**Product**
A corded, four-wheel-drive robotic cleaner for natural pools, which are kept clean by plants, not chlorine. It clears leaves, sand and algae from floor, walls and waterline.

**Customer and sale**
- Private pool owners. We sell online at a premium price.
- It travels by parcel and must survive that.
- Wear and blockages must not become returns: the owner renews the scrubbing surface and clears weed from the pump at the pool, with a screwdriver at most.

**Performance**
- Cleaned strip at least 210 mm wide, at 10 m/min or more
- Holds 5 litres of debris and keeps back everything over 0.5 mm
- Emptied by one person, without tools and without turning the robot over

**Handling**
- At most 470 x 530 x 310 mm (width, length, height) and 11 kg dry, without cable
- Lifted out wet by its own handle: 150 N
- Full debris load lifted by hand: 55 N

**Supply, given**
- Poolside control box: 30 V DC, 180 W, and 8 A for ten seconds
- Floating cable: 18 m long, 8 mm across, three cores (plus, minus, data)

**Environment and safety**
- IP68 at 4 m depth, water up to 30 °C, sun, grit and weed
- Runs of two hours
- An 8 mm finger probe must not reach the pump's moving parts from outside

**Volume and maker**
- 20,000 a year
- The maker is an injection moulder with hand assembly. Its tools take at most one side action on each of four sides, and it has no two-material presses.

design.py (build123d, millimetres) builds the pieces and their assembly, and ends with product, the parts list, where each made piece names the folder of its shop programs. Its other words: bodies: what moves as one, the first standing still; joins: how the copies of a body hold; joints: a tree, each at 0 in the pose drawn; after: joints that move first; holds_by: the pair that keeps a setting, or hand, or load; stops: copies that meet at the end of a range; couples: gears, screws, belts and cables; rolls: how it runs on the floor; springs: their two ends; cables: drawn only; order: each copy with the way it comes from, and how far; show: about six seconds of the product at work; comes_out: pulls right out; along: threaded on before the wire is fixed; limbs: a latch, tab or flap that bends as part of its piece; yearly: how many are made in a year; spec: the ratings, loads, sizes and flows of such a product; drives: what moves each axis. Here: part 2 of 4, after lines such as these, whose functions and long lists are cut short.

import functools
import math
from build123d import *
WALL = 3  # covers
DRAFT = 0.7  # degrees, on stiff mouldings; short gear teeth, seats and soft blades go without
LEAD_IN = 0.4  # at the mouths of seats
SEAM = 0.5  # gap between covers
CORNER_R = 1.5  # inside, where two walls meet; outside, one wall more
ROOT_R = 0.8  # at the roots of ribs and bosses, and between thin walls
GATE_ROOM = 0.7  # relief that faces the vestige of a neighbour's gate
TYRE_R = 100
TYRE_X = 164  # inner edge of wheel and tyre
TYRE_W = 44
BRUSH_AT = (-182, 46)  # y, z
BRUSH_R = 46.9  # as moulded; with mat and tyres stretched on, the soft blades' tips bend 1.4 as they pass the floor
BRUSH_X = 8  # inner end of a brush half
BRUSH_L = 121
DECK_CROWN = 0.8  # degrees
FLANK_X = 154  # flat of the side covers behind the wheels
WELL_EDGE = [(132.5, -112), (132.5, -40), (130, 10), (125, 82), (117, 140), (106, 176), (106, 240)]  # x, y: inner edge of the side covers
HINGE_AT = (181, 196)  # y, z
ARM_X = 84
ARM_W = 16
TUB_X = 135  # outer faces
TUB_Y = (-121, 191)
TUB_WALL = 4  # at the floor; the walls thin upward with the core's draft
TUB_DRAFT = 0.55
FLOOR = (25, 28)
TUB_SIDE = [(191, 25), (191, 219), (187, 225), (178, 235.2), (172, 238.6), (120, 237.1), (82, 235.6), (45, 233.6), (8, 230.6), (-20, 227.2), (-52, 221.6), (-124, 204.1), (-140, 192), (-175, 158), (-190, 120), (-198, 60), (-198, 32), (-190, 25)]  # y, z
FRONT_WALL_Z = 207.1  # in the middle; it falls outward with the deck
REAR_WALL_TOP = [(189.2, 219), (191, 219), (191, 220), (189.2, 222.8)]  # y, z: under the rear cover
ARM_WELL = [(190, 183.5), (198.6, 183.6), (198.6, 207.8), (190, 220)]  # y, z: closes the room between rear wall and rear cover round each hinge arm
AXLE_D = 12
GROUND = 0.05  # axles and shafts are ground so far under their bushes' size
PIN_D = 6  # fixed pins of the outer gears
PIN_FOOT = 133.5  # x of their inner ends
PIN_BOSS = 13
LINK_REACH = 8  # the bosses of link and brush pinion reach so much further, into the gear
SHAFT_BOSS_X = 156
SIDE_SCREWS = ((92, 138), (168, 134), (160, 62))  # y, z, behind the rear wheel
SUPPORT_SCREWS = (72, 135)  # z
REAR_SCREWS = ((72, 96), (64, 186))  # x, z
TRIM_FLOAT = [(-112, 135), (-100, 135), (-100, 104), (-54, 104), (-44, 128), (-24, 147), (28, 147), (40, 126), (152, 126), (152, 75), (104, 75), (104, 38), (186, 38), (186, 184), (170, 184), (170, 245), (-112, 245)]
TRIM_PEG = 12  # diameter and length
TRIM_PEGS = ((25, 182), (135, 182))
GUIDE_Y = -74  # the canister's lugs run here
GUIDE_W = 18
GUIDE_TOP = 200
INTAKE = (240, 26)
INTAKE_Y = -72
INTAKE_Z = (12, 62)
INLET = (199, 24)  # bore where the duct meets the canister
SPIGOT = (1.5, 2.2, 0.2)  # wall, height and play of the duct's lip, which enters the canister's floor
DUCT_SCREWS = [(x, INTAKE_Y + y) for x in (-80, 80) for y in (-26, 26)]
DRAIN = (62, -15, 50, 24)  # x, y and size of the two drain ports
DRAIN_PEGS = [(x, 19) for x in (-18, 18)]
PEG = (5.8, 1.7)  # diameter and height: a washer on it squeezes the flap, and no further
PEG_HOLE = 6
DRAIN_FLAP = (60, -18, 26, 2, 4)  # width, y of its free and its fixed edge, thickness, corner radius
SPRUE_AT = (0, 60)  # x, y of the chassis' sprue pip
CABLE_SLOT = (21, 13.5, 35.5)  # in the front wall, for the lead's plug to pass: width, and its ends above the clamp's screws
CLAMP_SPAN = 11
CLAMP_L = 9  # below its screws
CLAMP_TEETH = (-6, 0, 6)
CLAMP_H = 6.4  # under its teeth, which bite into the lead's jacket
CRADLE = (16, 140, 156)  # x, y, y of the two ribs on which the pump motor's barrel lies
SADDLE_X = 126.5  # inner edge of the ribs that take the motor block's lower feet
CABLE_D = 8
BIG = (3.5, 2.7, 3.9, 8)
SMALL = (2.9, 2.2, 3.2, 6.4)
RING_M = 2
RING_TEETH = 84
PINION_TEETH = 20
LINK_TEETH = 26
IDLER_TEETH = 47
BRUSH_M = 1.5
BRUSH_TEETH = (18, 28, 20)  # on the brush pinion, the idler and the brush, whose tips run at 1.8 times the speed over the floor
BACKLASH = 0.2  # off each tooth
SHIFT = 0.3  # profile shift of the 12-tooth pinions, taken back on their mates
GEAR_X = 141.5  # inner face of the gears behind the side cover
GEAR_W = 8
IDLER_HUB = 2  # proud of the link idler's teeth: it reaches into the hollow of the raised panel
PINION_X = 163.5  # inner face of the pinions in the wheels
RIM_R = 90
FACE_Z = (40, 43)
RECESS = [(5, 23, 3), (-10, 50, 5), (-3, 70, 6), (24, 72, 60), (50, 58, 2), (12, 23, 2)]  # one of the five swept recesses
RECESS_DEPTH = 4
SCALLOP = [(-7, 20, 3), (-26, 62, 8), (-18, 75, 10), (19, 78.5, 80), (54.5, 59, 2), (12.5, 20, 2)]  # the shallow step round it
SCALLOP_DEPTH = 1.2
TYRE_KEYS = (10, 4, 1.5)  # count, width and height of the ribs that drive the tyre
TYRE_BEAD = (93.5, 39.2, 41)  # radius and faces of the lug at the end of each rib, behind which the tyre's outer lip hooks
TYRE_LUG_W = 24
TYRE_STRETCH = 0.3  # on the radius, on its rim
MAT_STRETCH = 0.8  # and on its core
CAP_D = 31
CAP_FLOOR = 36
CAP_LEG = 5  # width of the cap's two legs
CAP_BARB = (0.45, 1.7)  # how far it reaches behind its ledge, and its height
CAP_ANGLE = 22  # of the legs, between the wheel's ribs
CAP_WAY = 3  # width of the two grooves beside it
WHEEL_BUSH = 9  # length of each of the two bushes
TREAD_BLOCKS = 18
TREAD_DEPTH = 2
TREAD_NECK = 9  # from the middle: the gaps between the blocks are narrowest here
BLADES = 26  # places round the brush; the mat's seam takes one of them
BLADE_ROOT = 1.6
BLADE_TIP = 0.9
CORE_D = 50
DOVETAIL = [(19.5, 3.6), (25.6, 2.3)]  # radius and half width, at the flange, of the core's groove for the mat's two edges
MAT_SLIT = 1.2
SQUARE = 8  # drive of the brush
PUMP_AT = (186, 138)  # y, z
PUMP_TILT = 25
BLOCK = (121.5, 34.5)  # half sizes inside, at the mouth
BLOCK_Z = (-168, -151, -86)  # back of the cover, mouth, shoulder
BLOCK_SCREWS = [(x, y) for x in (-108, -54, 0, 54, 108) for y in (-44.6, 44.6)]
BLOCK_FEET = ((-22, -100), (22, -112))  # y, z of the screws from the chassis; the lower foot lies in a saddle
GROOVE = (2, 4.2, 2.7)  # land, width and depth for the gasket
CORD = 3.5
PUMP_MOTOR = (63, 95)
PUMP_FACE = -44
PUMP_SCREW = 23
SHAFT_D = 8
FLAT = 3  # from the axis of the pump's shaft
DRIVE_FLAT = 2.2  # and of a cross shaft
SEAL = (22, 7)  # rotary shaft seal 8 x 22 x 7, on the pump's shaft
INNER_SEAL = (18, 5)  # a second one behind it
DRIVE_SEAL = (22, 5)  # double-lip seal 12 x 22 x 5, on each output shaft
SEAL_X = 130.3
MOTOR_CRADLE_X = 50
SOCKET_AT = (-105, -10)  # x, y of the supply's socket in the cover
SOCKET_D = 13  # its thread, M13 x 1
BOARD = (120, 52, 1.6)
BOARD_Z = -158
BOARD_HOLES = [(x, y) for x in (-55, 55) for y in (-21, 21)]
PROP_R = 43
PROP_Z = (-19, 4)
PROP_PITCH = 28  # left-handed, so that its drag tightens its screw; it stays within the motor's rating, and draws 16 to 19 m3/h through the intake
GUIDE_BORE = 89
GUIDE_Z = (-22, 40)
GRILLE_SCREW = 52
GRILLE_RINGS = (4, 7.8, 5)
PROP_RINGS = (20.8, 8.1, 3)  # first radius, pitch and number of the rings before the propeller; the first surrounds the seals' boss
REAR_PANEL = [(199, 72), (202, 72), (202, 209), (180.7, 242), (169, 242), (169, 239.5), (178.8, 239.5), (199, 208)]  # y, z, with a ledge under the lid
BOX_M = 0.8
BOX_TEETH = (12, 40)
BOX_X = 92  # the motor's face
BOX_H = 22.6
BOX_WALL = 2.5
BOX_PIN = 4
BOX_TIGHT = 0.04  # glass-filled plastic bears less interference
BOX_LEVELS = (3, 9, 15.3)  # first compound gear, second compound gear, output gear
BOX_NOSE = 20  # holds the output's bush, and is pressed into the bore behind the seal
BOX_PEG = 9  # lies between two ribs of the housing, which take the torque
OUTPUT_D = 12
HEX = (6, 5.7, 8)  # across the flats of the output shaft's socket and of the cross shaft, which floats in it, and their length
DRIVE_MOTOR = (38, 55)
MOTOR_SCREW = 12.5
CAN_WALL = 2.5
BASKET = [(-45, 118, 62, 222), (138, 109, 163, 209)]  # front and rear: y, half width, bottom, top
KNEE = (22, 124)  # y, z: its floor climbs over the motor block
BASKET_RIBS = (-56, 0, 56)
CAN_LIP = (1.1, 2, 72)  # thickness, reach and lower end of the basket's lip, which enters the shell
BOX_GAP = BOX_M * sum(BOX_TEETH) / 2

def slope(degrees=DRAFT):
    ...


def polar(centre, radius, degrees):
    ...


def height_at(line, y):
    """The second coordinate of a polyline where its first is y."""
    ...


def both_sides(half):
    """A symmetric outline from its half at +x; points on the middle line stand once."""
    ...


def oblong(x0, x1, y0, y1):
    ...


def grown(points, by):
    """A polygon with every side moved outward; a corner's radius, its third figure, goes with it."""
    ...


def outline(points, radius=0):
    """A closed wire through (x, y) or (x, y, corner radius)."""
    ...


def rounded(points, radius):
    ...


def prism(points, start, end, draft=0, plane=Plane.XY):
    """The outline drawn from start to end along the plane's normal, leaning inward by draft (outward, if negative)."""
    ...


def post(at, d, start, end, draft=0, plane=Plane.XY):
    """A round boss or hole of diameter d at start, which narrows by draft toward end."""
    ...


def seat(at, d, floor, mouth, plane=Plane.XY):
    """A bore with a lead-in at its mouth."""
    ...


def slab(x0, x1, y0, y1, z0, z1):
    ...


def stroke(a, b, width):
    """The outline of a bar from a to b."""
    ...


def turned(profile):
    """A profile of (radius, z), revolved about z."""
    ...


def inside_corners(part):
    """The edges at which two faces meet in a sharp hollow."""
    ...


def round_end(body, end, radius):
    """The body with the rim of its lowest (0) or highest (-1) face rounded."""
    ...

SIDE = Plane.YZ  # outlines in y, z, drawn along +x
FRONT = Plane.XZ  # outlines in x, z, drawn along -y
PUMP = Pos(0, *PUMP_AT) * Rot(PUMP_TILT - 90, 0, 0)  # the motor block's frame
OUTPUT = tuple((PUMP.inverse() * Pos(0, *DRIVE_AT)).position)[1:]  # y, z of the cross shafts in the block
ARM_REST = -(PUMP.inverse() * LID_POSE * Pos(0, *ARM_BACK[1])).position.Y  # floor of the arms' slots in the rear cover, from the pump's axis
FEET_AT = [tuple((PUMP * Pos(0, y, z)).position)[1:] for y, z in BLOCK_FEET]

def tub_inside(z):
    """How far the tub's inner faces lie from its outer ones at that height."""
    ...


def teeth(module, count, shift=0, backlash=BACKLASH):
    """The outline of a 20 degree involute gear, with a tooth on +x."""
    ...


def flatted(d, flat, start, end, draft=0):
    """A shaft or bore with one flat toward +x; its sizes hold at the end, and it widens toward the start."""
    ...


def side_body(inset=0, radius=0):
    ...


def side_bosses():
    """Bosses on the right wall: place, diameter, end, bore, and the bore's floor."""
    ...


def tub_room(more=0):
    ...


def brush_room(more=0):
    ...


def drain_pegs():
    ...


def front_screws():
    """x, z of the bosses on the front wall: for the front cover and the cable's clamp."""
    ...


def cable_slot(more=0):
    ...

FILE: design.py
def make_chassis():
    front, rear = TUB_Y
    inner = TUB_X - TUB_WALL
    with BuildPart() as chassis:
        with BuildSketch(SIDE):
            Polygon(*TUB_SIDE, align=None)
        extrude(amount=TUB_X, both=True)
        fillet(chassis.edges().group_by(Axis.Z)[0].sort_by(Axis.Y)[1:], WALL)
        add([tub_room(), brush_room()], mode=Mode.SUBTRACT)
        fillet(inside_corners(chassis.part), CORNER_R)
        crown = both_sides([(inner, FRONT_WALL_Z - 3.5), (inner, FRONT_WALL_Z - inner * slope(DECK_CROWN)), (0, FRONT_WALL_Z)])
        add(prism(crown, -front - 0.1, -front - 2.1, 0, FRONT))
        add(prism(REAR_WALL_TOP, -WELL_EDGE[-1][0] + 1, WELL_EDGE[-1][0] - 1, 0, SIDE))
        add([prism(ARM_WELL, s * ARM_X - ARM_W / 2 - 3.6, s * ARM_X + ARM_W / 2 + 3.6, 0, SIDE) for s in (1, -1)])
        for side in (SIDE, Plane((0, 0, 0), x_dir=(0, 1, 0), z_dir=(-1, 0, 0))):
            up = side.y_dir.Z
            bosses = [((at[0], up * at[1]), *rest) for at, *rest in side_bosses()]
            add([post(at, d, TUB_X, end, DRAFT, side) for at, d, end, bore, floor in bosses])
            for axle, *_ in bosses[:2]:  # gussets
                add([prism(stroke(polar(axle, 8, a), polar(axle, 22, a), 2.2), TUB_X, FLANK_X - WALL - 1, DRAFT, side) for a in (0, 90, 180, 270)])
            fillet(inside_corners(chassis.part).filter_by(lambda e: (e @ 0.5).dot(side.z_dir) > TUB_X - 0.1), ROOT_R)
            add([seat(at, bore, floor, end, side) for at, d, end, bore, floor in bosses], mode=Mode.SUBTRACT)
            add([post(axle, 5.5, inner - 1, TUB_X, 0, side) for axle, *_ in bosses[:2]], mode=Mode.SUBTRACT)
        # ribs that guide the canister's lugs
        for s in (1, -1):
            for y in (GUIDE_Y - GUIDE_W / 2 - 2.3, GUIDE_Y + GUIDE_W / 2 + 2.3):
                add(prism(oblong(s * (inner - 7), s * (TUB_X - 0.2), y - 2.2, y + 2.2), FLOOR[1], GUIDE_TOP, TUB_DRAFT))
        # saddles and a cradle locate the motor block, in line with the cross shafts and the flow guide
        (y, z), (cradle_x, *cradle_y) = FEET_AT[1], CRADLE
        for s in (1, -1):
            foot = [post((y, z), BIG[3], 0, s * TUB_X, 0, SIDE), slab(0, s * TUB_X, y - BIG[3] / 2, y + BIG[3] / 2, z, z + BIG[3])]
            add([prism(oblong(s * SADDLE_X, s * (TUB_X - 0.2), y + side * 1.6, y + side * 6), FLOOR[1], z + 2, TUB_DRAFT).cut(*foot) for side in (1, -1)])
            add(prism(oblong(s * cradle_x - 1.6, s * cradle_x + 1.6, *cradle_y), FLOOR[1], 95, TUB_DRAFT).cut(block_room(WALL + 0.05).moved(PUMP)))
        fillet(inside_corners(chassis.part).filter_by(lambda e: abs((e @ 0.5).X) < TUB_X and (e @ 0.5).Z < GUIDE_TOP - 20 and e.bounding_box().size.Z > 20), ROOT_R)
        # floor: intake, drain ports, bosses and pegs
        with BuildSketch(Plane.XY.offset(FLOOR[0])):
            with Locations((0, INTAKE_Y)):
                RectangleRounded(INTAKE[0] + 6, INTAKE[1] + 6, 3)
            with Locations((-DRAIN[0], DRAIN[1]), (DRAIN[0], DRAIN[1])):
                RectangleRounded(*DRAIN[2:], 4)
        extrude(amount=FLOOR[1] - FLOOR[0], mode=Mode.SUBTRACT)
        add([post(at, BIG[3], FLOOR[1], FLOOR[1] + 10, DRAFT) for at in DUCT_SCREWS] + [post(at, SMALL[3], FLOOR[1], FLOOR[1] + 5, DRAFT) for at in drain_pegs()])
        add([post(at, PEG[0], FLOOR[0], FLOOR[0] - PEG[1], DRAFT) for at in drain_pegs()])
        add(post(SPRUE_AT, 6, FLOOR[0], FLOOR[0] - 3, 5))
        add([post(at, BIG[1], FLOOR[0], FLOOR[1] + 10) for at in DUCT_SCREWS] + [post(at, SMALL[1], FLOOR[0] - PEG[1], FLOOR[1] + 5) for at in drain_pegs()], mode=Mode.SUBTRACT)
        # front wall: bosses, screw holes and the cable's slot
        add([post(at, BIG[3], -front, -front + 9, DRAFT, FRONT) for at in front_screws()])
        add([post(at, BIG[1], -front - 5, -front + 9, 0, FRONT) for at in front_screws()] + [post((0, z), BIG[2], -front - 5, -front, 0, FRONT) for z in SUPPORT_SCREWS], mode=Mode.SUBTRACT)
        add(prism(cable_slot(), -front - 5, -front, -DRAFT, FRONT), mode=Mode.SUBTRACT)
        # rear wall: notches for the lid's arms, the flow guide's opening, and bosses
        add([prism(oblong(s * ARM_X - ARM_W / 2 - 1, s * ARM_X + ARM_W / 2 + 1, rear - 8, rear + 10), HINGE_AT[1] - 10, 250, -DRAFT) for s in (1, -1)], mode=Mode.SUBTRACT)
        rear_screws = [(s * x, z) for s in (1, -1) for x, z in REAR_SCREWS]
        add([post(at, BIG[3], -rear, -REAR_PANEL[0][0], DRAFT, FRONT) for at in rear_screws])
        add([post(at, BIG[1], -rear + 5, -REAR_PANEL[0][0], 0, FRONT) for at in rear_screws], mode=Mode.SUBTRACT)
        with BuildSketch(FRONT.offset(-rear)):  # it centres the flow guide
            with Locations((0, PUMP_AT[1] + (rear - 1.6 - PUMP_AT[0]) * slope(PUMP_TILT))):
                Ellipse(GUIDE_BORE / 2 + 2.8, (GUIDE_BORE / 2 + 3.5) / math.cos(math.radians(PUMP_TILT)))
        extrude(amount=6, mode=Mode.SUBTRACT)
    return chassis.part


def duct_bore(wall=0):
    """The duct's inside, or so much wall round it; the wall grows toward the top, where the canister stands on it."""
    (w, d), (low, high) = INTAKE, INTAKE_Z
    levels = ((w + 0.4, d + 1, low, wall), (w, d + 0.6, FLOOR[0], wall), (*INLET, high + SPIGOT[1], 1.25 * wall))
    return Solid.make_loft([outline(grown(rounded(oblong(-a / 2, a / 2, -b / 2, b / 2), 3), t)).moved(Pos(0, 0, z)) for a, b, z, t in levels], ruled=True)


def inlet(more=0):
    return grown(rounded(oblong(-INLET[0] / 2, INLET[0] / 2, -INLET[1] / 2, INLET[1] / 2), 3), more)


def make_intake_duct():
    w, d = INTAKE
    lip, high, _ = SPIGOT
    seat_z = lambda y: INTAKE_Z[1] + (BASKET[0][0] - INTAKE_Y - y) * slope()  # the canister's floor
    with BuildPart() as duct:
        add(duct_bore(2.5) & prism([(-d, FLOOR[0]), (d, FLOOR[0]), (d, seat_z(d)), (-d, seat_z(-d))], -w, w, 0, SIDE))
        with BuildSketch(Plane.XY.offset(FLOOR[0])):
            RectangleRounded(w + 16, 2 * (DUCT_SCREWS[1][1] - INTAKE_Y + 7), 6)
            with Locations(*[(x, y - INTAKE_Y) for x, y in DUCT_SCREWS]):
                Circle(BIG[2] / 2, mode=Mode.SUBTRACT)
        extrude(amount=-2.5)
        add(prism(rounded(oblong(-w / 2 - 2.8, w / 2 + 2.8, -d / 2 - 3, d / 2 + 3), 5), FLOOR[0] - 2.5, INTAKE_Z[0], 2))
        add(duct_bore(), mode=Mode.SUBTRACT)
        add(prism(inlet(lip), INTAKE_Z[1], INTAKE_Z[1] + high + 0.4, 15).cut(prism(inlet(), INTAKE_Z[1], INTAKE_Z[1] + 2 * high)))
    return duct.part


def make_drain_flap():
    """Suction holds it shut; out of the water it lets the body drain."""
    width, free, fixed, thick, radius = DRAIN_FLAP
    with BuildPart() as flap:
        with BuildSketch():
            with Locations((0, (free + fixed) / 2)):
                RectangleRounded(width, fixed - free, radius)
            with Locations(*DRAIN_PEGS):
                Circle(PEG_HOLE / 2, mode=Mode.SUBTRACT)
        extrude(amount=thick)
    return flap.part


@functools.cache
def make_right_float():
    """Bead foam that fills the side cover."""
    with BuildPart() as foam:
        add(prism(rounded(TRIM_FLOAT, 5), TUB_X, 190, 1, SIDE) & side_body(WALL + 1))
        holes = [(at, TRIM_PEG) for at in TRIM_PEGS] + [(at, BIG[3] + 1) for at in SIDE_SCREWS]
        add([post(at, d, TUB_X, 190, -TUB_DRAFT, SIDE) for at, d in holes], mode=Mode.SUBTRACT)
    return foam.part


def make_left_float():
    with BuildPart() as foam:
        add(make_right_float())
        mirror(about=Plane.YZ, mode=Mode.REPLACE)
    return foam.part


def clamp_hood(wall=0):
    width, low, high = CABLE_SLOT
    return prism(grown(rounded(oblong(-width / 2, width / 2, -high, -low), 2), 0.5 + wall), 0, CABLE_D + 1 + wall, DRAFT)


def clamp_saddle(wall=0):
    """The way for the lead, or so much wall round it; the wall's end is open."""
    half = CABLE_D / 2 + 0.3 + wall
    return prism(oblong(-half, half, -CABLE_SLOT[1] - 1, CLAMP_L + (0 if wall else 1)), 0, CABLE_D + 0.1 + wall, DRAFT)


def make_cable_clamp():
    """A toothed saddle that grips the lead, and a hood over the lead's slot; it stands on z = 0."""
    with BuildPart() as clamp:
        add([prism(rounded(oblong(-CLAMP_SPAN - 4.5, CLAMP_SPAN + 4.5, -5.5, 5.5), 2), 0, 3), clamp_saddle(2.5), clamp_hood(2)])
        add([round_end(room, -1, ROOT_R) for room in (clamp_saddle(), clamp_hood())], mode=Mode.SUBTRACT)
        fillet(inside_corners(clamp.part).filter_by(lambda e: (e @ 0.5).Y > -6 and (e @ 0.5).Z <= 3), ROOT_R)
        for y in CLAMP_TEETH:
            add(prism([(y - 1.4, CABLE_D + 0.5), (y - 0.3, CLAMP_H), (y + 0.3, CLAMP_H), (y + 1.4, CABLE_D + 0.5)], -5, 5, 0, SIDE))
        with Locations((-CLAMP_SPAN, 0, 3), (CLAMP_SPAN, 0, 3)):
            Hole(BIG[2] / 2)
    return clamp.part


def arm_rest():
    """The slot in the rear cover, along the pump's axis, on whose floor the open lid's arm lies."""
    return prism(oblong(-ARM_W / 2 - 0.4, ARM_W / 2 + 0.4, -140, -ARM_REST), -10, 90)


def make_rear_cover():
    """Rear panel and flow guide in one, in the motor block's frame."""
    low, high = GUIDE_Z
    behind = slab(-70, 70, REAR_PANEL[0][0] + 1.5, 300, 0, 300).moved(PUMP.inverse())
    with BuildPart() as cover:
        add(prism(REAR_PANEL, -WELL_EDGE[-1][0] + SEAM, WELL_EDGE[-1][0] - SEAM, 0, SIDE).moved(PUMP.inverse()))
        add([post((0, 0), GUIDE_BORE + 4.4, low, high, -TUB_DRAFT).cut(behind), post((0, 0), GUIDE_BORE + 5.9, high + 5, low, -TUB_DRAFT) & behind])
        fillet(inside_corners(cover.part), ROOT_R)
        add([post((s * GRILLE_SCREW, 0), BIG[3] + 2, high, low, -TUB_DRAFT) & behind for s in (1, -1)])
        add(post((0, 0), GUIDE_BORE + 11, high, high + 5, -DRAFT), mode=Mode.SUBTRACT)
        add([post((0, 0), GUIDE_BORE - 0.4, low, high + 5, -TUB_DRAFT), post((0, 0), GUIDE_BORE + 3 * ROOT_R, high, high - 1, 45)], mode=Mode.SUBTRACT)
        add([post((s * GRILLE_SCREW, 0), BIG[1], 0, high) for s in (1, -1)], mode=Mode.SUBTRACT)
        for x, z in REAR_SCREWS:
            at = (PUMP.inverse() * Pos(x, REAR_PANEL[0][0] + 1.5, z)).position
            add([prism(rounded(oblong(s * x - 2, s * x + 2, at.Y - 2.5, at.Y + 2.5), 1.9), at.Z - 8, at.Z + 8) for s in (1, -1)], mode=Mode.SUBTRACT)
        add([arm_rest().moved(Pos(s * ARM_X, 0, 0)) for s in (1, -1)], mode=Mode.SUBTRACT)
        # rings in the guide's mouth keep fingers from the propeller when the canister is out
        first, pitch, count = PROP_RINGS
        add([turned([(a - 0.8, low + 1), (a + 0.8, low + 1), (a + 0.74, low - 4), (a - 0.74, low - 4)]) for a in [first + k * pitch for k in range(count)]])
        with PolarLocations(0, 5, start_angle=90):
            add(prism(oblong(first, GUIDE_BORE / 2 + 2, -1, 1), low + 1, low - 4, DRAFT))
    return cover.part


def make_outlet_grille():
    """Its vanes take the swirl out of the jet and keep fingers from the propeller. The flange lies on z = 0."""
    r, deep, (first, pitch, count) = GUIDE_BORE / 2, -20, GRILLE_RINGS
    with BuildPart() as grille:
        with BuildSketch():
            Circle(r + 3)
            SlotCenterToCenter(2 * GRILLE_SCREW, 11)
            Circle(r - 2, mode=Mode.SUBTRACT)
            with Locations((-GRILLE_SCREW, 0), (GRILLE_SCREW, 0)):
                Circle(BIG[2] / 2, mode=Mode.SUBTRACT)
        extrude(amount=3)
        rings = [first + k * pitch for k in range(count)]
        add([turned([(a - 0.8, 3), (a + 0.8, 3), (a + 0.65, deep / 2), (a - 0.65, deep / 2)]) for a in rings] + [turned([(r - 2, 0), (r + 0.2, 0), (r - 0.2, deep), (r - 1.7, deep)])])
        for start, vanes in zip(rings, (3, 9)):
            with PolarLocations(0, vanes):
                add(prism(oblong(start, r - 1, -1, 1), 3, deep, DRAFT))
        fillet(inside_corners(grille.part).filter_by(lambda e: e.length > 5), ROOT_R)
    return grille.part


def support_profile():
    y, z = BRUSH_AT
    return [(TUB_Y[0], 30), (TUB_Y[0], 156), (-177, 153, 8), (-178, 110, 80), (y - 29, z + 14, 26), (y - 22, z - 24, 22)]


def make_brush_support():
    half = 3.5
    with BuildPart() as support:
        add([prism(support_profile(), 0, s * half, 1, SIDE) for s in (1, -1)])
        for s in (1, -1):
            pocket = prism(grown(support_profile(), -2.6), s * half, s * 1.25, 0, SIDE)
            add(pocket, mode=Mode.SUBTRACT)
            add(post(BRUSH_AT, 12, s, s * (BRUSH_X - 0.5), 2, SIDE))
        fillet(inside_corners(support.part), ROOT_R)
        add([prism(oblong(TUB_Y[0] - 2.4, TUB_Y[0] - 0.1, SUPPORT_SCREWS[0] - 12, SUPPORT_SCREWS[1] + 12), s * half, s * 10, DRAFT, SIDE) for s in (1, -1)])
        add([post((0, z), 2 * half - 0.2, -TUB_Y[0] + 1, -TUB_Y[0] + 14, 0, FRONT) for z in SUPPORT_SCREWS])
        add([post((0, z), BIG[1], -TUB_Y[0], -TUB_Y[0] + 12, 0, FRONT) for z in SUPPORT_SCREWS] + [post(BRUSH_AT, PIN_D, -10, 10, 0, SIDE)], mode=Mode.SUBTRACT)
        add([post(BRUSH_AT, PIN_D + 0.3, s * BRUSH_X, s * 2.5, 1.2, SIDE) for s in (1, -1)], mode=Mode.SUBTRACT)
    return support.part


# Wheels and brushes, each along its own z, which points outward


def ring_room():
    """The inside of the rim, with its teeth; a gap lies on +x. The teeth's tips and the gaps' floors run into the face in a radius."""
    pitch = RING_M * RING_TEETH / 2
    root, tip = pitch + 1.25 * RING_M, pitch - 0.85 * RING_M
    half = lambda r: math.degrees((math.pi * RING_M / 4 + BACKLASH / 2 + 0.05 - (r - pitch) * slope(20)) / pitch)
    corners = [polar((0, 0), r, 360 * k / RING_TEETH + s * half(r)) for k in range(RING_TEETH) for r, s in ((tip, -1), (root, -1), (root, 1), (tip, 1))]
    room = prism(corners, 0, FACE_Z[0], DRAFT)
    tips = room.edges().group_by(Axis.Z)[-1].filter_by(lambda e: math.hypot((e @ 0.5).X, (e @ 0.5).Y) < tip)
    return room.fillet(CORNER_R, tips) & turned([(0, 0), (root + 0.5, 0), (root - 0.3, FACE_Z[0], 2 * CORNER_R), (0, FACE_Z[0])])


def tyre_key(inward=0, end=12):
    count, width, high = TYRE_KEYS
    return prism(oblong(RIM_R - 1 - inward, RIM_R + high + 0.3, -width / 2, width / 2), TYRE_BEAD[1] + 0.5, end, DRAFT)


def cap_windows(more=0):
    """Through the floor of the cap's pocket: their ends are the ledges for its barbs."""
    windows = [oblong(s * (CAP_D / 2 - 1.2), s * (CAP_D / 2 + 0.8 + more), -CAP_LEG / 2 - 0.7 - more, CAP_LEG / 2 + 0.7 + more) for s in (1, -1)]
    return [prism(window, CAP_FLOOR - 3.5, CAP_FLOOR + CAP_BARB[1] + 0.1, DRAFT).moved(Rot(0, 0, CAP_ANGLE)) for window in windows]


def tyre_lug(play=0):
    bead, near, far = TYRE_BEAD
    section = [(RIM_R, near), (bead - 0.4, near), (bead - 0.1, near + 0.3), (bead, far + play), (RIM_R, far + play)]
    return turned(section) & slab(0, TYRE_R, -TYRE_LUG_W / 2 - 4 * play, TYRE_LUG_W / 2 + 4 * play, 0, TYRE_W)


def make_wheel():
    inner, face = FACE_Z
    cap, near = CAP_D / 2, TYRE_BEAD[1]
    with BuildPart() as wheel:
        with BuildSketch(Plane.XZ):
            rim = [(RIM_R - 0.2, 0), (RIM_R + 0.3, near), (RIM_R + 2, near), (RIM_R + 1.95, face + 0.3), (RIM_R + 1.3, face + 1), (RIM_R - 1, face + 1), (RIM_R - 2, face - 0.4)]
            beads = [(RIM_R - 4, face - 0.4), (RIM_R - 5, face + 1), (RIM_R - 7.5, face + 1), (RIM_R - 9.5, face), (cap + 4, face), (cap + 2, face + 1.5), (0, face + 1.5)]
            Polygon((0, 0), *rim, *beads, align=None)
        revolve(axis=Axis.Z)
        add(ring_room(), mode=Mode.SUBTRACT)
        add(turned([(0, 1.2), (9.8, 1.2), (10.3, CAP_FLOOR - 3), (cap + 2.4, CAP_FLOOR - 3), (cap + 2.6, inner), (0, inner)]))
        with PolarLocations(0, 5, start_angle=40):  # ribs from the hub
            add(prism(oblong(9, 39, -1.1, 1.1), inner, 14, TUB_DRAFT))
        fillet(inside_corners(wheel.part).filter_by(lambda e: (e @ 0.5).length < 2 * RIM_R / 3 and (e @ 0.5).Z < face - 1), ROOT_R)
        with PolarLocations(0, 5):
            add(prism(grown(RECESS, 1.8), inner, inner - RECESS_DEPTH, 25))
        with PolarLocations(0, 5):
            add([prism(RECESS, face, face - RECESS_DEPTH, 25), prism(SCALLOP, face, face - SCALLOP_DEPTH, 40)], mode=Mode.SUBTRACT)
        with PolarLocations(0, TYRE_KEYS[0]):
            add([tyre_key(), tyre_lug()])
        seats = [seat((0, 0), AXLE_D + 2, 1.2 + WHEEL_BUSH, 1.2), seat((0, 0), AXLE_D + 2, CAP_FLOOR - WHEEL_BUSH, CAP_FLOOR)]
        add([post((0, 0), CAP_D, CAP_FLOOR, face + 2, -1), post((0, 0), AXLE_D + 1.6, 0, CAP_FLOOR, 1), *seats, *cap_windows()], mode=Mode.SUBTRACT)
        with PolarLocations(0, 2, start_angle=CAP_ANGLE + 90):  # ways for the cap's gate, and for the blade that levers it out
            add(prism(rounded(oblong(cap - 1, cap + GATE_ROOM, -CAP_WAY / 2, CAP_WAY / 2), 0.4), CAP_FLOOR, face + 2, -1), mode=Mode.SUBTRACT)
    return wheel.part


def make_tyre():
    w, mid, base, bore = TYRE_W - 0.6, TYRE_W / 2, TYRE_R - TREAD_DEPTH, RIM_R - TYRE_STRETCH
    near = TYRE_BEAD[1]
    with BuildPart() as tyre:
        with BuildSketch(Plane.XZ):
            with BuildLine():  # the bore is drawn free, before it is stretched on the rim
                Polyline((TYRE_R - 2.2, w - 1.5), (TYRE_R - 4, w), (RIM_R + 2.2, w), (RIM_R + 2.05, near), (bore + 0.3, near), (bore - 0.2, 0), (TYRE_R - 4, 0), (TYRE_R - 2.2, 1.5))
                ThreePointArc((TYRE_R - 2.2, 1.5), (TYRE_R, mid), (TYRE_R - 2.2, w - 1.5))
            make_face()
        revolve(axis=Axis.Z)
        with PolarLocations(0, TYRE_KEYS[0]):
            add([tyre_key(3, 3), tyre_lug(0.05)], mode=Mode.SUBTRACT)
        for k in range(1, 5):  # between the keys the bore is fluted, which keeps the wall thin
            with PolarLocations(0, TYRE_KEYS[0], start_angle=k * 72 / TYRE_KEYS[0]):
                add(prism(oblong(bore - 2, RIM_R + 1.6, -3.5, 3.5), near + 0.5, 3, DRAFT), mode=Mode.SUBTRACT)
        # a groove on each side of the centre rib; between the blocks it opens to the shoulder
        add([turned([(base + 1, mid + s * 1.6), (TYRE_R + 1, mid + s * 1.2), (TYRE_R + 1, mid + s * 6), (base + 0.6, mid + s * 5)]) for s in (1, -1)], mode=Mode.SUBTRACT)
        for s, start in ((1, 0), (-1, 180 / TREAD_BLOCKS)):
            gap = [(u, mid + s * v) for u, v in both_sides([(7, 4), (2.2, TREAD_NECK), (3.4, 24)])]
            sipe = [(u, mid + s * v) for u, v in both_sides([(0.9, 11.5), (2.2, 24)])]
            for shape, more in ((gap, 0), (sipe, 180 / TREAD_BLOCKS)):
                floor = prism([(base + 0.8, mid + s * 2), (base - 2, mid + s * 25), (TYRE_R + 3, mid + s * 25), (TYRE_R + 3, mid + s * 2)], -10, 10, 0, FRONT)
                notch = prism(shape, base - 4, TYRE_R + 2, 0, SIDE) & floor
                with PolarLocations(0, TREAD_BLOCKS, start_angle=start + more):
                    add(notch, mode=Mode.SUBTRACT)
    return tyre.part


def cap_slits():
    """They free the two legs, and taper 3 degrees, since the mould shuts in them"""
    return [prism(oblong(-CAP_D, CAP_D, s * CAP_LEG / 2, s * (CAP_LEG / 2 + 2)), 0, 8.6, 3) for s in (1, -1)]


def make_hub_cap():
    """Two legs of its skirt snap into the wheel; a blade levers it out."""
    r, top, (over, catch) = CAP_D / 2, FACE_Z[1] + 4 - CAP_FLOOR, CAP_BARB
    with BuildPart() as cap:
        with BuildSketch(Plane.XZ) as section:
            shoulder = (r - 1.4, top - 2.3)
            Polygon((r - 0.3, 0), (r - 0.1, catch - 0.5), (r - 0.2, top - 2), (r - 1, top - 0.4), (r - 3, top - 0.4), (r - 3.6, top), (0, top), (0, top - 2), shoulder, (r - 1.2, 0), align=None)
            fillet(section.vertices().sort_by_distance(shoulder)[0], ROOT_R)
        revolve(axis=Axis.Z)
        barb = turned([(r - 1, 0), (r - 0.3, 0), (r + over, catch - 0.5), (r + over - 0.1, catch - 0.2), (r - 1, catch)])
        add(barb & slab(-CAP_D, CAP_D, -CAP_LEG / 2 - 0.5, CAP_LEG / 2 + 0.5, 0, catch))
        add(cap_slits(), mode=Mode.SUBTRACT)
    return cap.part


AXLE_L = TYRE_X + CAP_FLOOR + 1.2 - TUB_X
AXLE_THREAD = (5, 12, 16)  # M5, tapped and drilled depth
AXLE_CHAMFER = 0.5
AXLE_SINK = 5.6


def make_stub_axle():
    d, tapped, drilled = AXLE_THREAD
    with BuildPart() as axle:
        Cylinder((AXLE_D - GROUND) / 2, AXLE_L, align=(Align.CENTER, Align.CENTER, Align.MIN))
        chamfer(axle.edges().filter_by(GeomType.CIRCLE), AXLE_CHAMFER)
        for z, s in ((0, 1), (AXLE_L, -1)):
            add([post((0, 0), d, z, z + s * tapped), post((0, 0), d - 0.8, z, z + s * drilled), post((0, 0), AXLE_SINK, z, z + s, 45)], mode=Mode.SUBTRACT)
    return axle.part


def core_d(z):
    return CORE_D - 2 * z * slope()


def mat_groove(more=0):
    (floor, wide), (mouth, narrow) = DOVETAIL
    return prism(grown([(floor, -wide), (mouth, -narrow), (mouth, narrow), (floor, wide)], more), 2, BRUSH_L, -TUB_DRAFT)


def make_brush_core():
    web, (floor, wide) = BRUSH_L / 2, DOVETAIL[0]
    with BuildPart() as core:
        with BuildSketch(Plane.XZ):
            outside = [(CORE_D / 2 + 6, 0), (CORE_D / 2 + 6, 2), (core_d(2) / 2, 2), (core_d(BRUSH_L) / 2, BRUSH_L), (core_d(BRUSH_L) / 2 - 2, BRUSH_L), (CORE_D / 2 - 4.2, web + 1.2), (7.6, web + 1.2), (7, BRUSH_L)]
            inside = [(3.6, BRUSH_L), (3, web + 1.2), (0, web + 1.2), (0, web - 1.2), (2.6, web - 1.2), (PIN_D / 2 + 0.1, 13), (PIN_D / 2 + 0.1, 0), (5.4, 0), (6, web - 1.2), (CORE_D / 2 - 4, web - 1.2), (CORE_D / 2 - 3.3, 0)]
            Polygon(*outside, *inside, align=None)
        revolve(axis=Axis.Z)
        for end, more in ((0, 2), (BRUSH_L, 2 + BRUSH_L * slope(TUB_DRAFT))):  # a ridge inside carries the groove
            add(prism(oblong(floor - more, CORE_D / 2, -wide - more, wide + more), end, web, -TUB_DRAFT) & post((0, 0), CORE_D - 2, 0, BRUSH_L, TUB_DRAFT))
        add(mat_groove(), mode=Mode.SUBTRACT)
        add(prism(oblong(-SQUARE / 2 - 0.15, SQUARE / 2 + 0.15, -SQUARE / 2 - 0.15, SQUARE / 2 + 0.15), BRUSH_L, BRUSH_L - 25, TUB_DRAFT), mode=Mode.SUBTRACT)
    return core.part


def make_brush_mat():
    """It is wrapped round its core and both edges hook in the groove, so that the owner changes it in place. It is moulded in the round, not flat"""
    root = CORE_D / 2 + 2.3
    with BuildPart() as mat:
        with BuildSketch(Plane.XY.offset(2)):
            with PolarLocations(0, BLADES - 1, start_angle=360 / BLADES, angular_range=360 - 360 / BLADES):
                Polygon((CORE_D / 2, -BLADE_ROOT / 2), (BRUSH_R, -BLADE_TIP / 2), (BRUSH_R, BLADE_TIP / 2), (CORE_D / 2, BLADE_ROOT / 2), align=None)
        extrude(amount=BRUSH_L - 2)
        add(post((0, 0), 2 * root, 2, BRUSH_L, DRAFT))
        add(turned([(BRUSH_R + 1, 1), (BRUSH_R + 1, 7), (BRUSH_R - 6, 2), (BRUSH_R - 6, 1)]), mode=Mode.SUBTRACT)
        add(turned([(BRUSH_R + 1, BRUSH_L + 1), (BRUSH_R + 1, BRUSH_L - 5), (BRUSH_R - 6, BRUSH_L), (BRUSH_R - 6, BRUSH_L + 1)]), mode=Mode.SUBTRACT)
        add(post((0, 0), CORE_D - 2 * MAT_STRETCH, 0, BRUSH_L + 1, DRAFT), mode=Mode.SUBTRACT)
        add(mat_groove() & post((0, 0), CORE_D + 1, 2, BRUSH_L, TUB_DRAFT))
        add(prism(oblong(DOVETAIL[0][0] - 1, root + 1, -MAT_SLIT / 2, MAT_SLIT / 2), 2, BRUSH_L, -TUB_DRAFT), mode=Mode.SUBTRACT)
    return mat.part

# Outer gears. z = 0 is at GEAR_X

PINION_Z = PINION_X - GEAR_X
PINION_TOP = PINION_Z + GEAR_W
LAND = 7  # of a bore or journal that has no draft, in each half of the mould
RUNNING_BORE = PIN_D + 0.2
PRESS_BORE = SHAFT_D - GROUND - 0.08


def trough(inner, outer, mouth, floor):
    """A ring-shaped pocket that keeps a gear's walls even."""
    lean = abs(floor - mouth) * slope()
    return turned([(inner, mouth), (outer, mouth), (outer - lean, floor, ROOT_R), (inner + lean, floor, ROOT_R)])


def pinion_bore():
    """It bears on its middle; the mouths open out."""
    r, mouth = RUNNING_BORE / 2, PINION_TOP / 2 - LAND
    return turned([(0, 0), (r + 0.2, 0), (r, mouth), (r, PINION_TOP - mouth), (r + 0.2, PINION_TOP), (0, PINION_TOP)])


def link_pinion_body():
    neck = RING_M * (PINION_TEETH / 2 + 1) + 0.2
    with BuildPart() as body:
        extrude(teeth(RING_M, LINK_TEETH), GEAR_W)
        add(post((0, 0), 2 * neck, PINION_Z, GEAR_W, -DRAFT))
        fillet(inside_corners(body.part).filter_by(GeomType.CIRCLE), ROOT_R)
        extrude(teeth(RING_M, PINION_TEETH).moved(Pos(0, 0, PINION_Z)), GEAR_W)
        add([trough(6.4, neck - 2.4, 0, PINION_Z - 3), trough(6.4, 15, PINION_TOP, PINION_Z)], mode=Mode.SUBTRACT)
    return body.part


def make_link_pinion():
    with BuildPart() as pinion:
        add(link_pinion_body())
        add([pinion_bore(), post((0, 0), PIN_BOSS + 2, 0, LINK_REACH)], mode=Mode.SUBTRACT)
    return pinion.part


def make_drive_pinion():
    with BuildPart() as pinion:
        add(link_pinion_body())
        add([post((0, 0), 20, 0, SHAFT_BOSS_X + 1.2 - GEAR_X), seat((0, 0), PRESS_BORE, PINION_TOP - 2 * LAND + 0.6, SHAFT_BOSS_X + 1.2 - GEAR_X), flatted(PRESS_BORE, DRIVE_FLAT, 0, PINION_TOP)], mode=Mode.SUBTRACT)
    return pinion.part


def make_brush_pinion():
    neck = BRUSH_M * (BRUSH_TEETH[0] / 2 + 1) + 0.2
    with BuildPart() as pinion:
        extrude(teeth(BRUSH_M, BRUSH_TEETH[0]), GEAR_W)
        add(post((0, 0), 2 * neck, GEAR_W, PINION_Z, -DRAFT))
        extrude(teeth(RING_M, PINION_TEETH).moved(Pos(0, 0, PINION_Z)), GEAR_W)
        add([trough(6, neck - 2.4, PINION_TOP, GEAR_W + 3), trough(neck - 4, 15, PINION_TOP, PINION_Z + 2.5)], mode=Mode.SUBTRACT)
        add([pinion_bore(), post((0, 0), PIN_BOSS + 2, 0, LINK_REACH, DRAFT)], mode=Mode.SUBTRACT)
    return pinion.part


def idler(module, count, hub):
    """Its hub stands so far proud, and runs against the side cover."""
    rim = module * (count / 2 - 1.25) - 2.6
    with BuildPart() as gear:
        extrude(teeth(module, count), GEAR_W)
        add(post((0, 0), 12, GEAR_W, GEAR_W + hub))
        add([trough(6.2, rim, 0, 2.5), trough(6.2, rim, GEAR_W, GEAR_W - 2.5), post((0, 0), RUNNING_BORE, 0, GEAR_W + hub)], mode=Mode.SUBTRACT)
    return gear.part


def make_link_idler():
    return idler(RING_M, IDLER_TEETH, IDLER_HUB)


def make_brush_idler():
    return idler(BRUSH_M, BRUSH_TEETH[1], 1)


def make_brush_gear():
    shoulder = BRUSH_X + BRUSH_L - GEAR_X
    with BuildPart() as gear:
        extrude(teeth(BRUSH_M, BRUSH_TEETH[2]), GEAR_W)
        add([post((0, 0), AXLE_D - 0.15, -LAND, 0), post((0, 0), AXLE_D - 0.15, -LAND, shoulder, 1.5), post((0, 0), 11, GEAR_W, GEAR_W + 1)])
        add(prism(oblong(-SQUARE / 2 - 0.17, SQUARE / 2 + 0.17, -SQUARE / 2 - 0.17, SQUARE / 2 + 0.17), shoulder, shoulder - 22, TUB_DRAFT))
        add([trough(6, 10.5, GEAR_W, 3), post((0, 0), 5.4, GEAR_W + 1, shoulder - 22, 1)], mode=Mode.SUBTRACT)
    return gear.part


PIN_L = PINION_X + GEAR_W + 0.5 - PIN_FOOT
GEAR_PIN = [(0, 0), (PIN_D / 2 - 0.4, 0), (PIN_D / 2 + 0.01, 0.8), (PIN_D / 2 + 0.01, PIN_L), (5, PIN_L), (5, PIN_L + 1.6), (4.6, PIN_L + 2), (0, PIN_L + 2)]


def make_gear_pin():
    with BuildPart() as pin:
        with BuildSketch(Plane.XZ):
            Polygon(*GEAR_PIN, align=None)
        revolve(axis=Axis.Z)
    return pin.part


OUTPUT_X = SEAL_X + 0.3  # wet end of an output shaft
SHAFT_X = OUTPUT_X - HEX[2] + 0.7  # inner end of a cross shaft
SHAFT_L = GEAR_X + PINION_TOP - SHAFT_X
SHAFT_CHAMFER = 1.3
SHAFT_FLAT = 2 * LAND  # its length, from the outer end


def hexagon(across):
    return [polar((0, 0), across / 2 / math.cos(math.radians(30)), 60 * k) for k in range(6)]


def make_cross_shaft():
    with BuildPart() as shaft:
        Cylinder((SHAFT_D - GROUND) / 2, SHAFT_L, align=(Align.CENTER, Align.CENTER, Align.MIN))
        chamfer(shaft.edges().filter_by(GeomType.CIRCLE), SHAFT_CHAMFER)
        add([post((0, 0), 2 * SHAFT_D, 0, HEX[2]).cut(prism(hexagon(HEX[1]), 0, HEX[2])), slab(DRIVE_FLAT, SHAFT_D, -5, 5, SHAFT_L - SHAFT_FLAT, SHAFT_L)], mode=Mode.SUBTRACT)
    return shaft.part


# Motor block

BLOCK_PLAN = rounded(oblong(-BLOCK[0], BLOCK[0], -BLOCK[1], BLOCK[1]), 7)
FLANGE = 2 * GROOVE[0] + GROOVE[1]
MOTOR_AXIS = (OUTPUT[0], OUTPUT[1] + BOX_GAP)  # y, z of the drive motors
DRIVE_SEAL_X = SEAL_X - DRIVE_SEAL[1] - 0.3  # floor of its seat
SEAL_Z = PUMP_FACE + 6  # floor of the inner seal's seat
NOSE_END = SEAL_Z + INNER_SEAL[1] + SEAL[1] + 0.5


def foot_x(at):
    return TUB_X - tub_inside(at[1] - BIG[3] / 2)


def block_room(more=0):
    """The dry room in the housing."""
    back, mouth, shoulder = BLOCK_Z
    box = prism(grown(BLOCK_PLAN, more), mouth, shoulder - WALL + more, TUB_DRAFT)
    barrel = post((0, 0), PUMP_MOTOR[0] + 2.7 + 2 * more, shoulder - 2 * WALL, PUMP_FACE + more, TUB_DRAFT)
    return round_end(box, -1, CORNER_R + more).fuse(round_end(barrel, -1, CORNER_R + more))


def make_block_housing():
    back, mouth, shoulder = BLOCK_Z
    land, width, depth = GROOVE
    with BuildPart() as housing:
        add(block_room(WALL))
        add(prism(grown(BLOCK_PLAN, FLANGE), mouth, mouth + depth + WALL, DRAFT))
        add(post((0, 0), SEAL[0] + 6, PUMP_FACE + WALL, NOSE_END, DRAFT))
        fillet(inside_corners(housing.part), CORNER_R)
        add([post(at, BIG[3] - 0.6, mouth, mouth + 12, DRAFT) for at in BLOCK_SCREWS])
        for s in (1, -1):
            add(post(OUTPUT, DRIVE_SEAL[0] + 6, s * (BLOCK[0] + 1), s * SEAL_X, DRAFT, SIDE))
            add([post(at, BIG[3], s * (BLOCK[0] + 1), s * foot_x(there), DRAFT, SIDE) for at, there in zip(BLOCK_FEET, FEET_AT)])
            fillet(housing.edges(Select.NEW), ROOT_R)
            add(seat(OUTPUT, DRIVE_SEAL[0], s * DRIVE_SEAL_X, s * SEAL_X, SIDE), mode=Mode.SUBTRACT)
            bores = [(OUTPUT, BOX_NOSE, 115), *[(at, BIG[1], BLOCK[0] + 1.2) for at in BLOCK_FEET]]
            add([post(at, d, s * floor, s * TUB_X, 0, SIDE) for at, d, floor in bores], mode=Mode.SUBTRACT)
        add(block_room(), mode=Mode.SUBTRACT)
        y, z = MOTOR_AXIS
        for s in (1, -1):  # two ribs take a gearbox's torque, a cradle carries its motor
            add([prism(oblong(s * (BLOCK[0] - 4.3), s * (BLOCK[0] + 1), y + side * (BOX_PEG / 2 - 0.2), y + side * (BOX_PEG / 2 + 2.5)), shoulder - WALL, z - 4, TUB_DRAFT) for side in (1, -1)])
            cradle = prism(oblong(s * MOTOR_CRADLE_X - 1.2, s * MOTOR_CRADLE_X + 1.2, y - DRIVE_MOTOR[0] / 2 - 3.5, BLOCK[1] + 1), shoulder - WALL, z, TUB_DRAFT)
            add(cradle.cut(post(MOTOR_AXIS, DRIVE_MOTOR[0] + 0.1, 0, s * BOX_X, 0, SIDE)))
            fillet(housing.edges(Select.NEW), ROOT_R)
        add(round_end(prism(grown(BLOCK_PLAN, land + width), mouth, mouth + depth).cut(prism(grown(BLOCK_PLAN, land), mouth, mouth + depth)), -1, ROOT_R / 2), mode=Mode.SUBTRACT)
        holes = [post(at, BIG[1] + 0.1, mouth, mouth + 12, TUB_DRAFT) for at in BLOCK_SCREWS] + [post((s * PUMP_SCREW, 0), 4.3, PUMP_FACE - 1, PUMP_FACE + 5) for s in (1, -1)]
        add(holes + [seat((0, 0), SEAL[0], SEAL_Z + INNER_SEAL[1], NOSE_END), seat((0, 0), INNER_SEAL[0], SEAL_Z, SEAL_Z + INNER_SEAL[1]), post((0, 0), 16.1, PUMP_FACE - 1, PUMP_FACE + 3.5), post((0, 0), SHAFT_D + 2, PUMP_FACE, NOSE_END)], mode=Mode.SUBTRACT)
    return housing.part


def make_block_cover():
    back, mouth, shoulder = BLOCK_Z
    with BuildPart() as cover:
        add(prism(grown(BLOCK_PLAN, FLANGE), mouth, mouth - WALL))
        add(round_end(prism(grown(BLOCK_PLAN, WALL), mouth, back, 2), 0, CORNER_R + WALL))
        add(prism(BLOCK_PLAN, mouth, back + WALL, 2), mode=Mode.SUBTRACT)
        fillet(inside_corners(cover.part), CORNER_R)
        add([post(at, SMALL[3], back + WALL, BOARD_Z, DRAFT) for at in BOARD_HOLES])
        add([prism(oblong(x - 1, x + 1, -BLOCK[1] - 1, BLOCK[1] + 1), back + WALL, back + WALL + 3) for x in (-72, -36, 0, 36, 72)])  # ribs against the water's pressure
        y, top = MOTOR_AXIS[0], MOTOR_AXIS[1] - DRIVE_MOTOR[0] / 2 - 0.1
        for s in (1, -1):  # a post stands behind each gearbox and keeps its motor in the cradle
            add([prism(oblong(s * (BOX_X - 2.8), s * BOX_X, y - 10, y + 10), back + WALL, top, TUB_DRAFT), prism(oblong(s * (BOX_X - 14), s * (BOX_X - 1), y - 1.3, y + 1.3), back + WALL, top, TUB_DRAFT)])
        fillet(inside_corners(cover.part), ROOT_R)
        add([post(at, BIG[3] + 0.2, mouth, mouth - WALL) for at in BLOCK_SCREWS])
        holes = [post(at, BIG[2], mouth, mouth - WALL) for at in BLOCK_SCREWS] + [post(at, SMALL[1], back + 1.4, BOARD_Z) for at in BOARD_HOLES]
        add(holes + [post(SOCKET_AT, SOCKET_D + 0.2, back, back + WALL)], mode=Mode.SUBTRACT)
    return cover.part


def make_block_gasket():
    """A loop of cord, drawn free: the cover squeezes it into its groove."""
    land, width, depth = GROOVE
    with BuildPart() as gasket:
        path = outline(grown(BLOCK_PLAN, land + width / 2))
        with BuildSketch(Plane(path @ 0, z_dir=path % 0)):
            Circle(CORD / 2)
        sweep(path=path)
    return gasket.part


BOX_BOSSES = [(BOX_GAP / 2, s * 17.4) for s in (1, -1)]
PIN_FLOOR = 1.1  # under the second stage's pin
FLOOR_BUSH = (5.5, 4, 9.5, 0.75)  # flanged bush for the output shaft's spigot: outside, length, flange and its thickness
FLOOR_BOSS = 3.5
BOX_R = BOX_M * (BOX_TEETH[1] / 2 + 1) + 1.2  # inside


def box_shell(radius, start, end, draft):
    lean = abs(end - start) * slope(draft)
    wires = [Wire([Edge.make_three_point_arc((0, r, z), (-r, 0, z), (0, -r, z)), Edge.make_line((0, -r, z), (BOX_GAP, -r, z)), Edge.make_three_point_arc((BOX_GAP, -r, z), (BOX_GAP + r, 0, z), (BOX_GAP, r, z)), Edge.make_line((BOX_GAP, r, z), (0, r, z))]) for r, z in ((radius, start), (radius - lean, end))]
    return Solid.make_loft(wires, ruled=True)


def make_gearbox():
    """The motor's axis is z, the output's lies toward +x."""
    with BuildPart() as box:
        add(box_shell(BOX_R + BOX_WALL, BOX_H, 0, DRAFT))
        add(round_end(box_shell(BOX_R + 0.3, BOX_H, BOX_WALL, DRAFT), 0, ROOT_R), mode=Mode.SUBTRACT)
        add([post(at, 5.2, BOX_H, BOX_WALL, -DRAFT) for at in BOX_BOSSES] + [post((BOX_GAP, 0), FLOOR_BUSH[2], BOX_WALL, FLOOR_BOSS)])
        holes = [post(at, SMALL[1], BOX_H, BOX_H - 8.5) for at in BOX_BOSSES] + [post((0, s * MOTOR_SCREW), 3.3, 0, BOX_WALL) for s in (1, -1)]
        add(holes + [post((0, 0), 13.1, 0, BOX_WALL), seat((BOX_GAP, 0), FLOOR_BUSH[0], 0, FLOOR_BOSS)], mode=Mode.SUBTRACT)
    return box.part


BOX_END = BLOCK[0] - BOX_X - (OUTPUT[1] + BOX_NOSE / 2 + 1 - BLOCK_Z[1]) * slope(TUB_DRAFT)  # where the nose's shoulder meets the housing
NOSE_TIP = DRIVE_SEAL_X - BOX_X - 0.3
PEG_END = BOX_END - 0.3
STAGE_PIN_L = 18


def make_gearbox_cover():
    """Its lip centres it in the box, its nose in the housing."""
    top, nose = BOX_H + BOX_WALL, (BOX_NOSE + BOX_TIGHT) / 2
    with BuildPart() as cover:
        add(box_shell(BOX_R + BOX_WALL, BOX_H, top, DRAFT))
        lip = box_shell(BOX_R + 0.28, BOX_H, BOX_H - 2, DRAFT).cut(box_shell(BOX_R - 1.05, BOX_H, BOX_H - 2, -DRAFT))
        add(lip.cut(*[slab(x - 3.2, x + 3.2, 0, 2 * y, 0, top) for x, y in BOX_BOSSES]))
        add([post((0, 0), BOX_PEG, top, PEG_END, DRAFT), post((0, 0), 8, BOX_H, BOX_LEVELS[2] + OUTPUT_W)])
        with Locations((BOX_GAP, 0)):
            add(turned([(0, top), (nose + 1.05, top), (nose + 1, BOX_END), (nose, BOX_END), (nose, NOSE_TIP - LEAD_IN), (nose - LEAD_IN, NOSE_TIP), (0, NOSE_TIP)]))
        fillet(inside_corners(cover.part).filter_by_position(Axis.Z, top - 0.1, top + 0.1).sort_by(SortBy.LENGTH)[-1], ROOT_R)
        holes = [post(at, SMALL[2], BOX_H, top) for at in BOX_BOSSES] + [seat((BOX_GAP, 0), OUTPUT_D + 2, NOSE_TIP, BOX_H)]
        add(holes + [seat((0, 0), BOX_PIN - BOX_TIGHT, PEG_END - PIN_FLOOR, BOX_LEVELS[2] + OUTPUT_W)], mode=Mode.SUBTRACT)
    return cover.part


COMPOUND = (5, 7)  # width of its wheel and of its pinion
COMPOUND_BORE = BOX_PIN + 0.1
COMPOUND_RECESS = (11, 1.4)  # for the floor's bush
OUTPUT_W = 6
OUTPUT_TIGHT = 0.03  # its bore is so much smaller than the shaft
MOTOR_TIGHT = 0.02
FINE = 0.06  # backlash off each tooth in the gearbox
MOTOR_SHAFT = (3.175, 1.2, 8.5)  # diameter, flat, length


def make_motor_pinion():
    d, flat, length = MOTOR_SHAFT
    with BuildPart() as pinion:
        extrude(teeth(BOX_M, BOX_TEETH[0], SHIFT, FINE), length - BOX_LEVELS[0])
        add(flatted(d - MOTOR_TIGHT, flat, 0, length), mode=Mode.SUBTRACT)
    return pinion.part


def make_compound_gear():
    with BuildPart() as gear:
        extrude(teeth(BOX_M, BOX_TEETH[1], -SHIFT, FINE), COMPOUND[0])
        extrude(teeth(BOX_M, BOX_TEETH[0], SHIFT, FINE).moved(Pos(0, 0, COMPOUND[0])), COMPOUND[1])
        add([post((0, 0), COMPOUND_RECESS[0], 0, COMPOUND_RECESS[1], 10), post((0, 0), COMPOUND_BORE, 0, sum(COMPOUND))], mode=Mode.SUBTRACT)
    return gear.part


def make_output_gear():
    with BuildPart() as gear:
        extrude(teeth(BOX_M, BOX_TEETH[1], -SHIFT, FINE), OUTPUT_W)
        add(flatted(SHAFT_D - OUTPUT_TIGHT, FLAT, 0, OUTPUT_W), mode=Mode.SUBTRACT)
    return gear.part


# The output shaft, from its dry end: a spigot for the first compound gear, the output gear's seat, and the journal for bush and seal
OUTPUT_FOOT = 1  # over the motor's face
OUTPUT_STEPS = [(BOX_PIN, BOX_LEVELS[2] - OUTPUT_FOOT), (SHAFT_D, BOX_LEVELS[2] + OUTPUT_W - OUTPUT_FOOT), (OUTPUT_D - GROUND, OUTPUT_X - BOX_X - OUTPUT_FOOT)]  # diameter, end
OUTPUT_CHAMFER = 0.6  # at the wet end it leads the seal's lips on
SOCKET_DRILL = 11  # with room for the broach's chips
SOCKET_SINK = 7.6


def make_output_shaft():
    (spigot, a), (gear_seat, b), (journal, end) = OUTPUT_STEPS
    across, _, deep = HEX
    with BuildPart() as shaft:
        with BuildSketch(Plane.XZ):
            dry = [(0, 0), (spigot / 2 - LEAD_IN, 0), (spigot / 2, LEAD_IN), (spigot / 2, a), (gear_seat / 2 - LEAD_IN, a), (gear_seat / 2, a + LEAD_IN), (gear_seat / 2, b), (journal / 2 - LEAD_IN, b), (journal / 2, b + LEAD_IN)]
            Polygon(*dry, (journal / 2, end - OUTPUT_CHAMFER), (journal / 2 - OUTPUT_CHAMFER, end), (0, end), align=None)
        revolve(axis=Axis.Z)
        add(slab(FLAT, SHAFT_D, -5, 5, a, b), mode=Mode.SUBTRACT)
        add([prism(hexagon(across), end, end - deep), post((0, 0), across, end - deep, end - SOCKET_DRILL), post((0, 0), SOCKET_SINK, end, end - 1, 45)], mode=Mode.SUBTRACT)
    return shaft.part


HUB_R = 9
BLADE_SWEEP = 88  # degrees
BLADE_T = 2.6  # at the hub
BLADE_EDGE = 1.2  # at the tip


def blade(drop=0, thick=BLADE_T, more=0, rise=0):
    """One blade, a screw surface of that thickness along the axis, which rises so far from hub to tip."""
    level = lambda r: PROP_Z[0] + BLADE_T - drop + rise * (r - HUB_R) / (PROP_R - HUB_R)
    rows = [[Vector(*polar((0, 0), r, a), level(r) + PROP_PITCH * (BLADE_SWEEP - a) / 360) for a in [-more + k * (BLADE_SWEEP + 2 * more) / 10 for k in range(11)]] for r in (HUB_R - 2, (HUB_R + PROP_R) / 2, PROP_R + 1 + more)]
    return Solid.extrude(Face.make_surface_from_array_of_points(rows), Vector(0, 0, -thick))


def under_blades(more=0):
    """All that lies under the middle of each blade."""
    return [blade(BLADE_T / 2, 50, more).moved(Rot(0, 0, 120 * k)) for k in range(3)]


def make_propeller():
    low, high = PROP_Z
    with BuildPart() as propeller:
        with BuildSketch(Plane.XY.offset(low - 5)) as plan:  # a blade's outline
            with BuildLine():
                Polyline(polar((0, 0), PROP_R, 4), (HUB_R - 1.5, 0.5), polar((0, 0), HUB_R - 1.5, BLADE_SWEEP - 4), polar((0, 0), PROP_R, BLADE_SWEEP - 4))
                ThreePointArc(*[polar((0, 0), PROP_R, a) for a in (BLADE_SWEEP - 4, BLADE_SWEEP / 2, 4)])
            make_face()
            fillet(plan.vertices().sort_by_distance((0, 0, 0))[-2:], 7)
            Circle(HUB_R - 1.4, mode=Mode.SUBTRACT)
        taper = (BLADE_T - BLADE_EDGE) / 2  # of each face
        one = (extrude(amount=high - low + 10, mode=Mode.PRIVATE) & blade(0, 2 * BLADE_T, rise=-taper)).cut(blade(BLADE_T, 2 * BLADE_T, 2, taper))
        add(post((0, 0), 2 * HUB_R - 1.4, low, high, DRAFT))
        add([post((0, 0), 2 * HUB_R - 0.6, high, low, DRAFT) & room for room in under_blades()])  # under a blade the hub leans the other way
        with PolarLocations(0, 3):
            add(one)
        add([flatted(SHAFT_D, FLAT, low, high - 3, DRAFT), post((0, 0), 4.3, low, high)], mode=Mode.SUBTRACT)
    return propeller.part


def make_control_board():
    w, d, t = BOARD
    with BuildPart() as board:
        with BuildSketch():
            Rectangle(w, d)
            with Locations(*BOARD_HOLES):
                Circle(SMALL[2] / 2, mode=Mode.SUBTRACT)
        extrude(amount=t)
    return board.part


# Canister


def basket_at(y, column):
    """Half width (1), bottom (2) or top (3) of the basket at y."""
    line = [(row[0], row[column]) for row in BASKET]
    return height_at([line[0], KNEE, line[1]] if column == 2 else line, y)


def basket_profile(inset=0):
    """Seen from the side: top front, bottom front, knee, bottom rear, top rear."""
    (front, _, floor, roof), (rear, _, low, high) = BASKET
    a, b, knee, c, d = grown([(front, roof), (front, floor), KNEE, (rear, low), (rear, high)], -inset)
    return [(front, height_at([a, d], front)), (front, height_at([b, knee], front)), knee, c, d]


def basket_body(inset=0):
    top_front, bottom_front, knee, bottom_rear, top_rear = basket_profile(inset)
    wires = []
    for y, bottom in (bottom_front, knee, bottom_rear):
        half = basket_at(y, 1) - inset
        wires.append(FRONT * outline(rounded(oblong(-half, half, bottom, height_at([top_front, top_rear], y)), 4.5 - inset)).moved(Pos(0, 0, -y)))
    return Solid.make_loft(wires, ruled=True)


def bays(y0, y1):
    """The four windows between the basket's ribs, in plan."""
    edges = lambda y: [-basket_at(y, 1) + 5, *BASKET_RIBS, basket_at(y, 1) - 5]
    return [rounded([(a + 4, y0), (b - 4, y0), (d - 4, y1), (c + 4, y1)], 2) for a, b, c, d in zip(edges(y0), edges(y0)[1:], edges(y1), edges(y1)[1:])]


def can_mouth(more=0):
    """The opening between shell and basket, with so much round it."""
    y, half, floor, roof = BASKET[0]
    return prism(grown(rounded(oblong(-half + CAN_WALL, half - CAN_WALL, floor, roof - CAN_WALL), 2), more), -y - 1, -y + CAN_LIP[1] + 0.3, 0, FRONT)
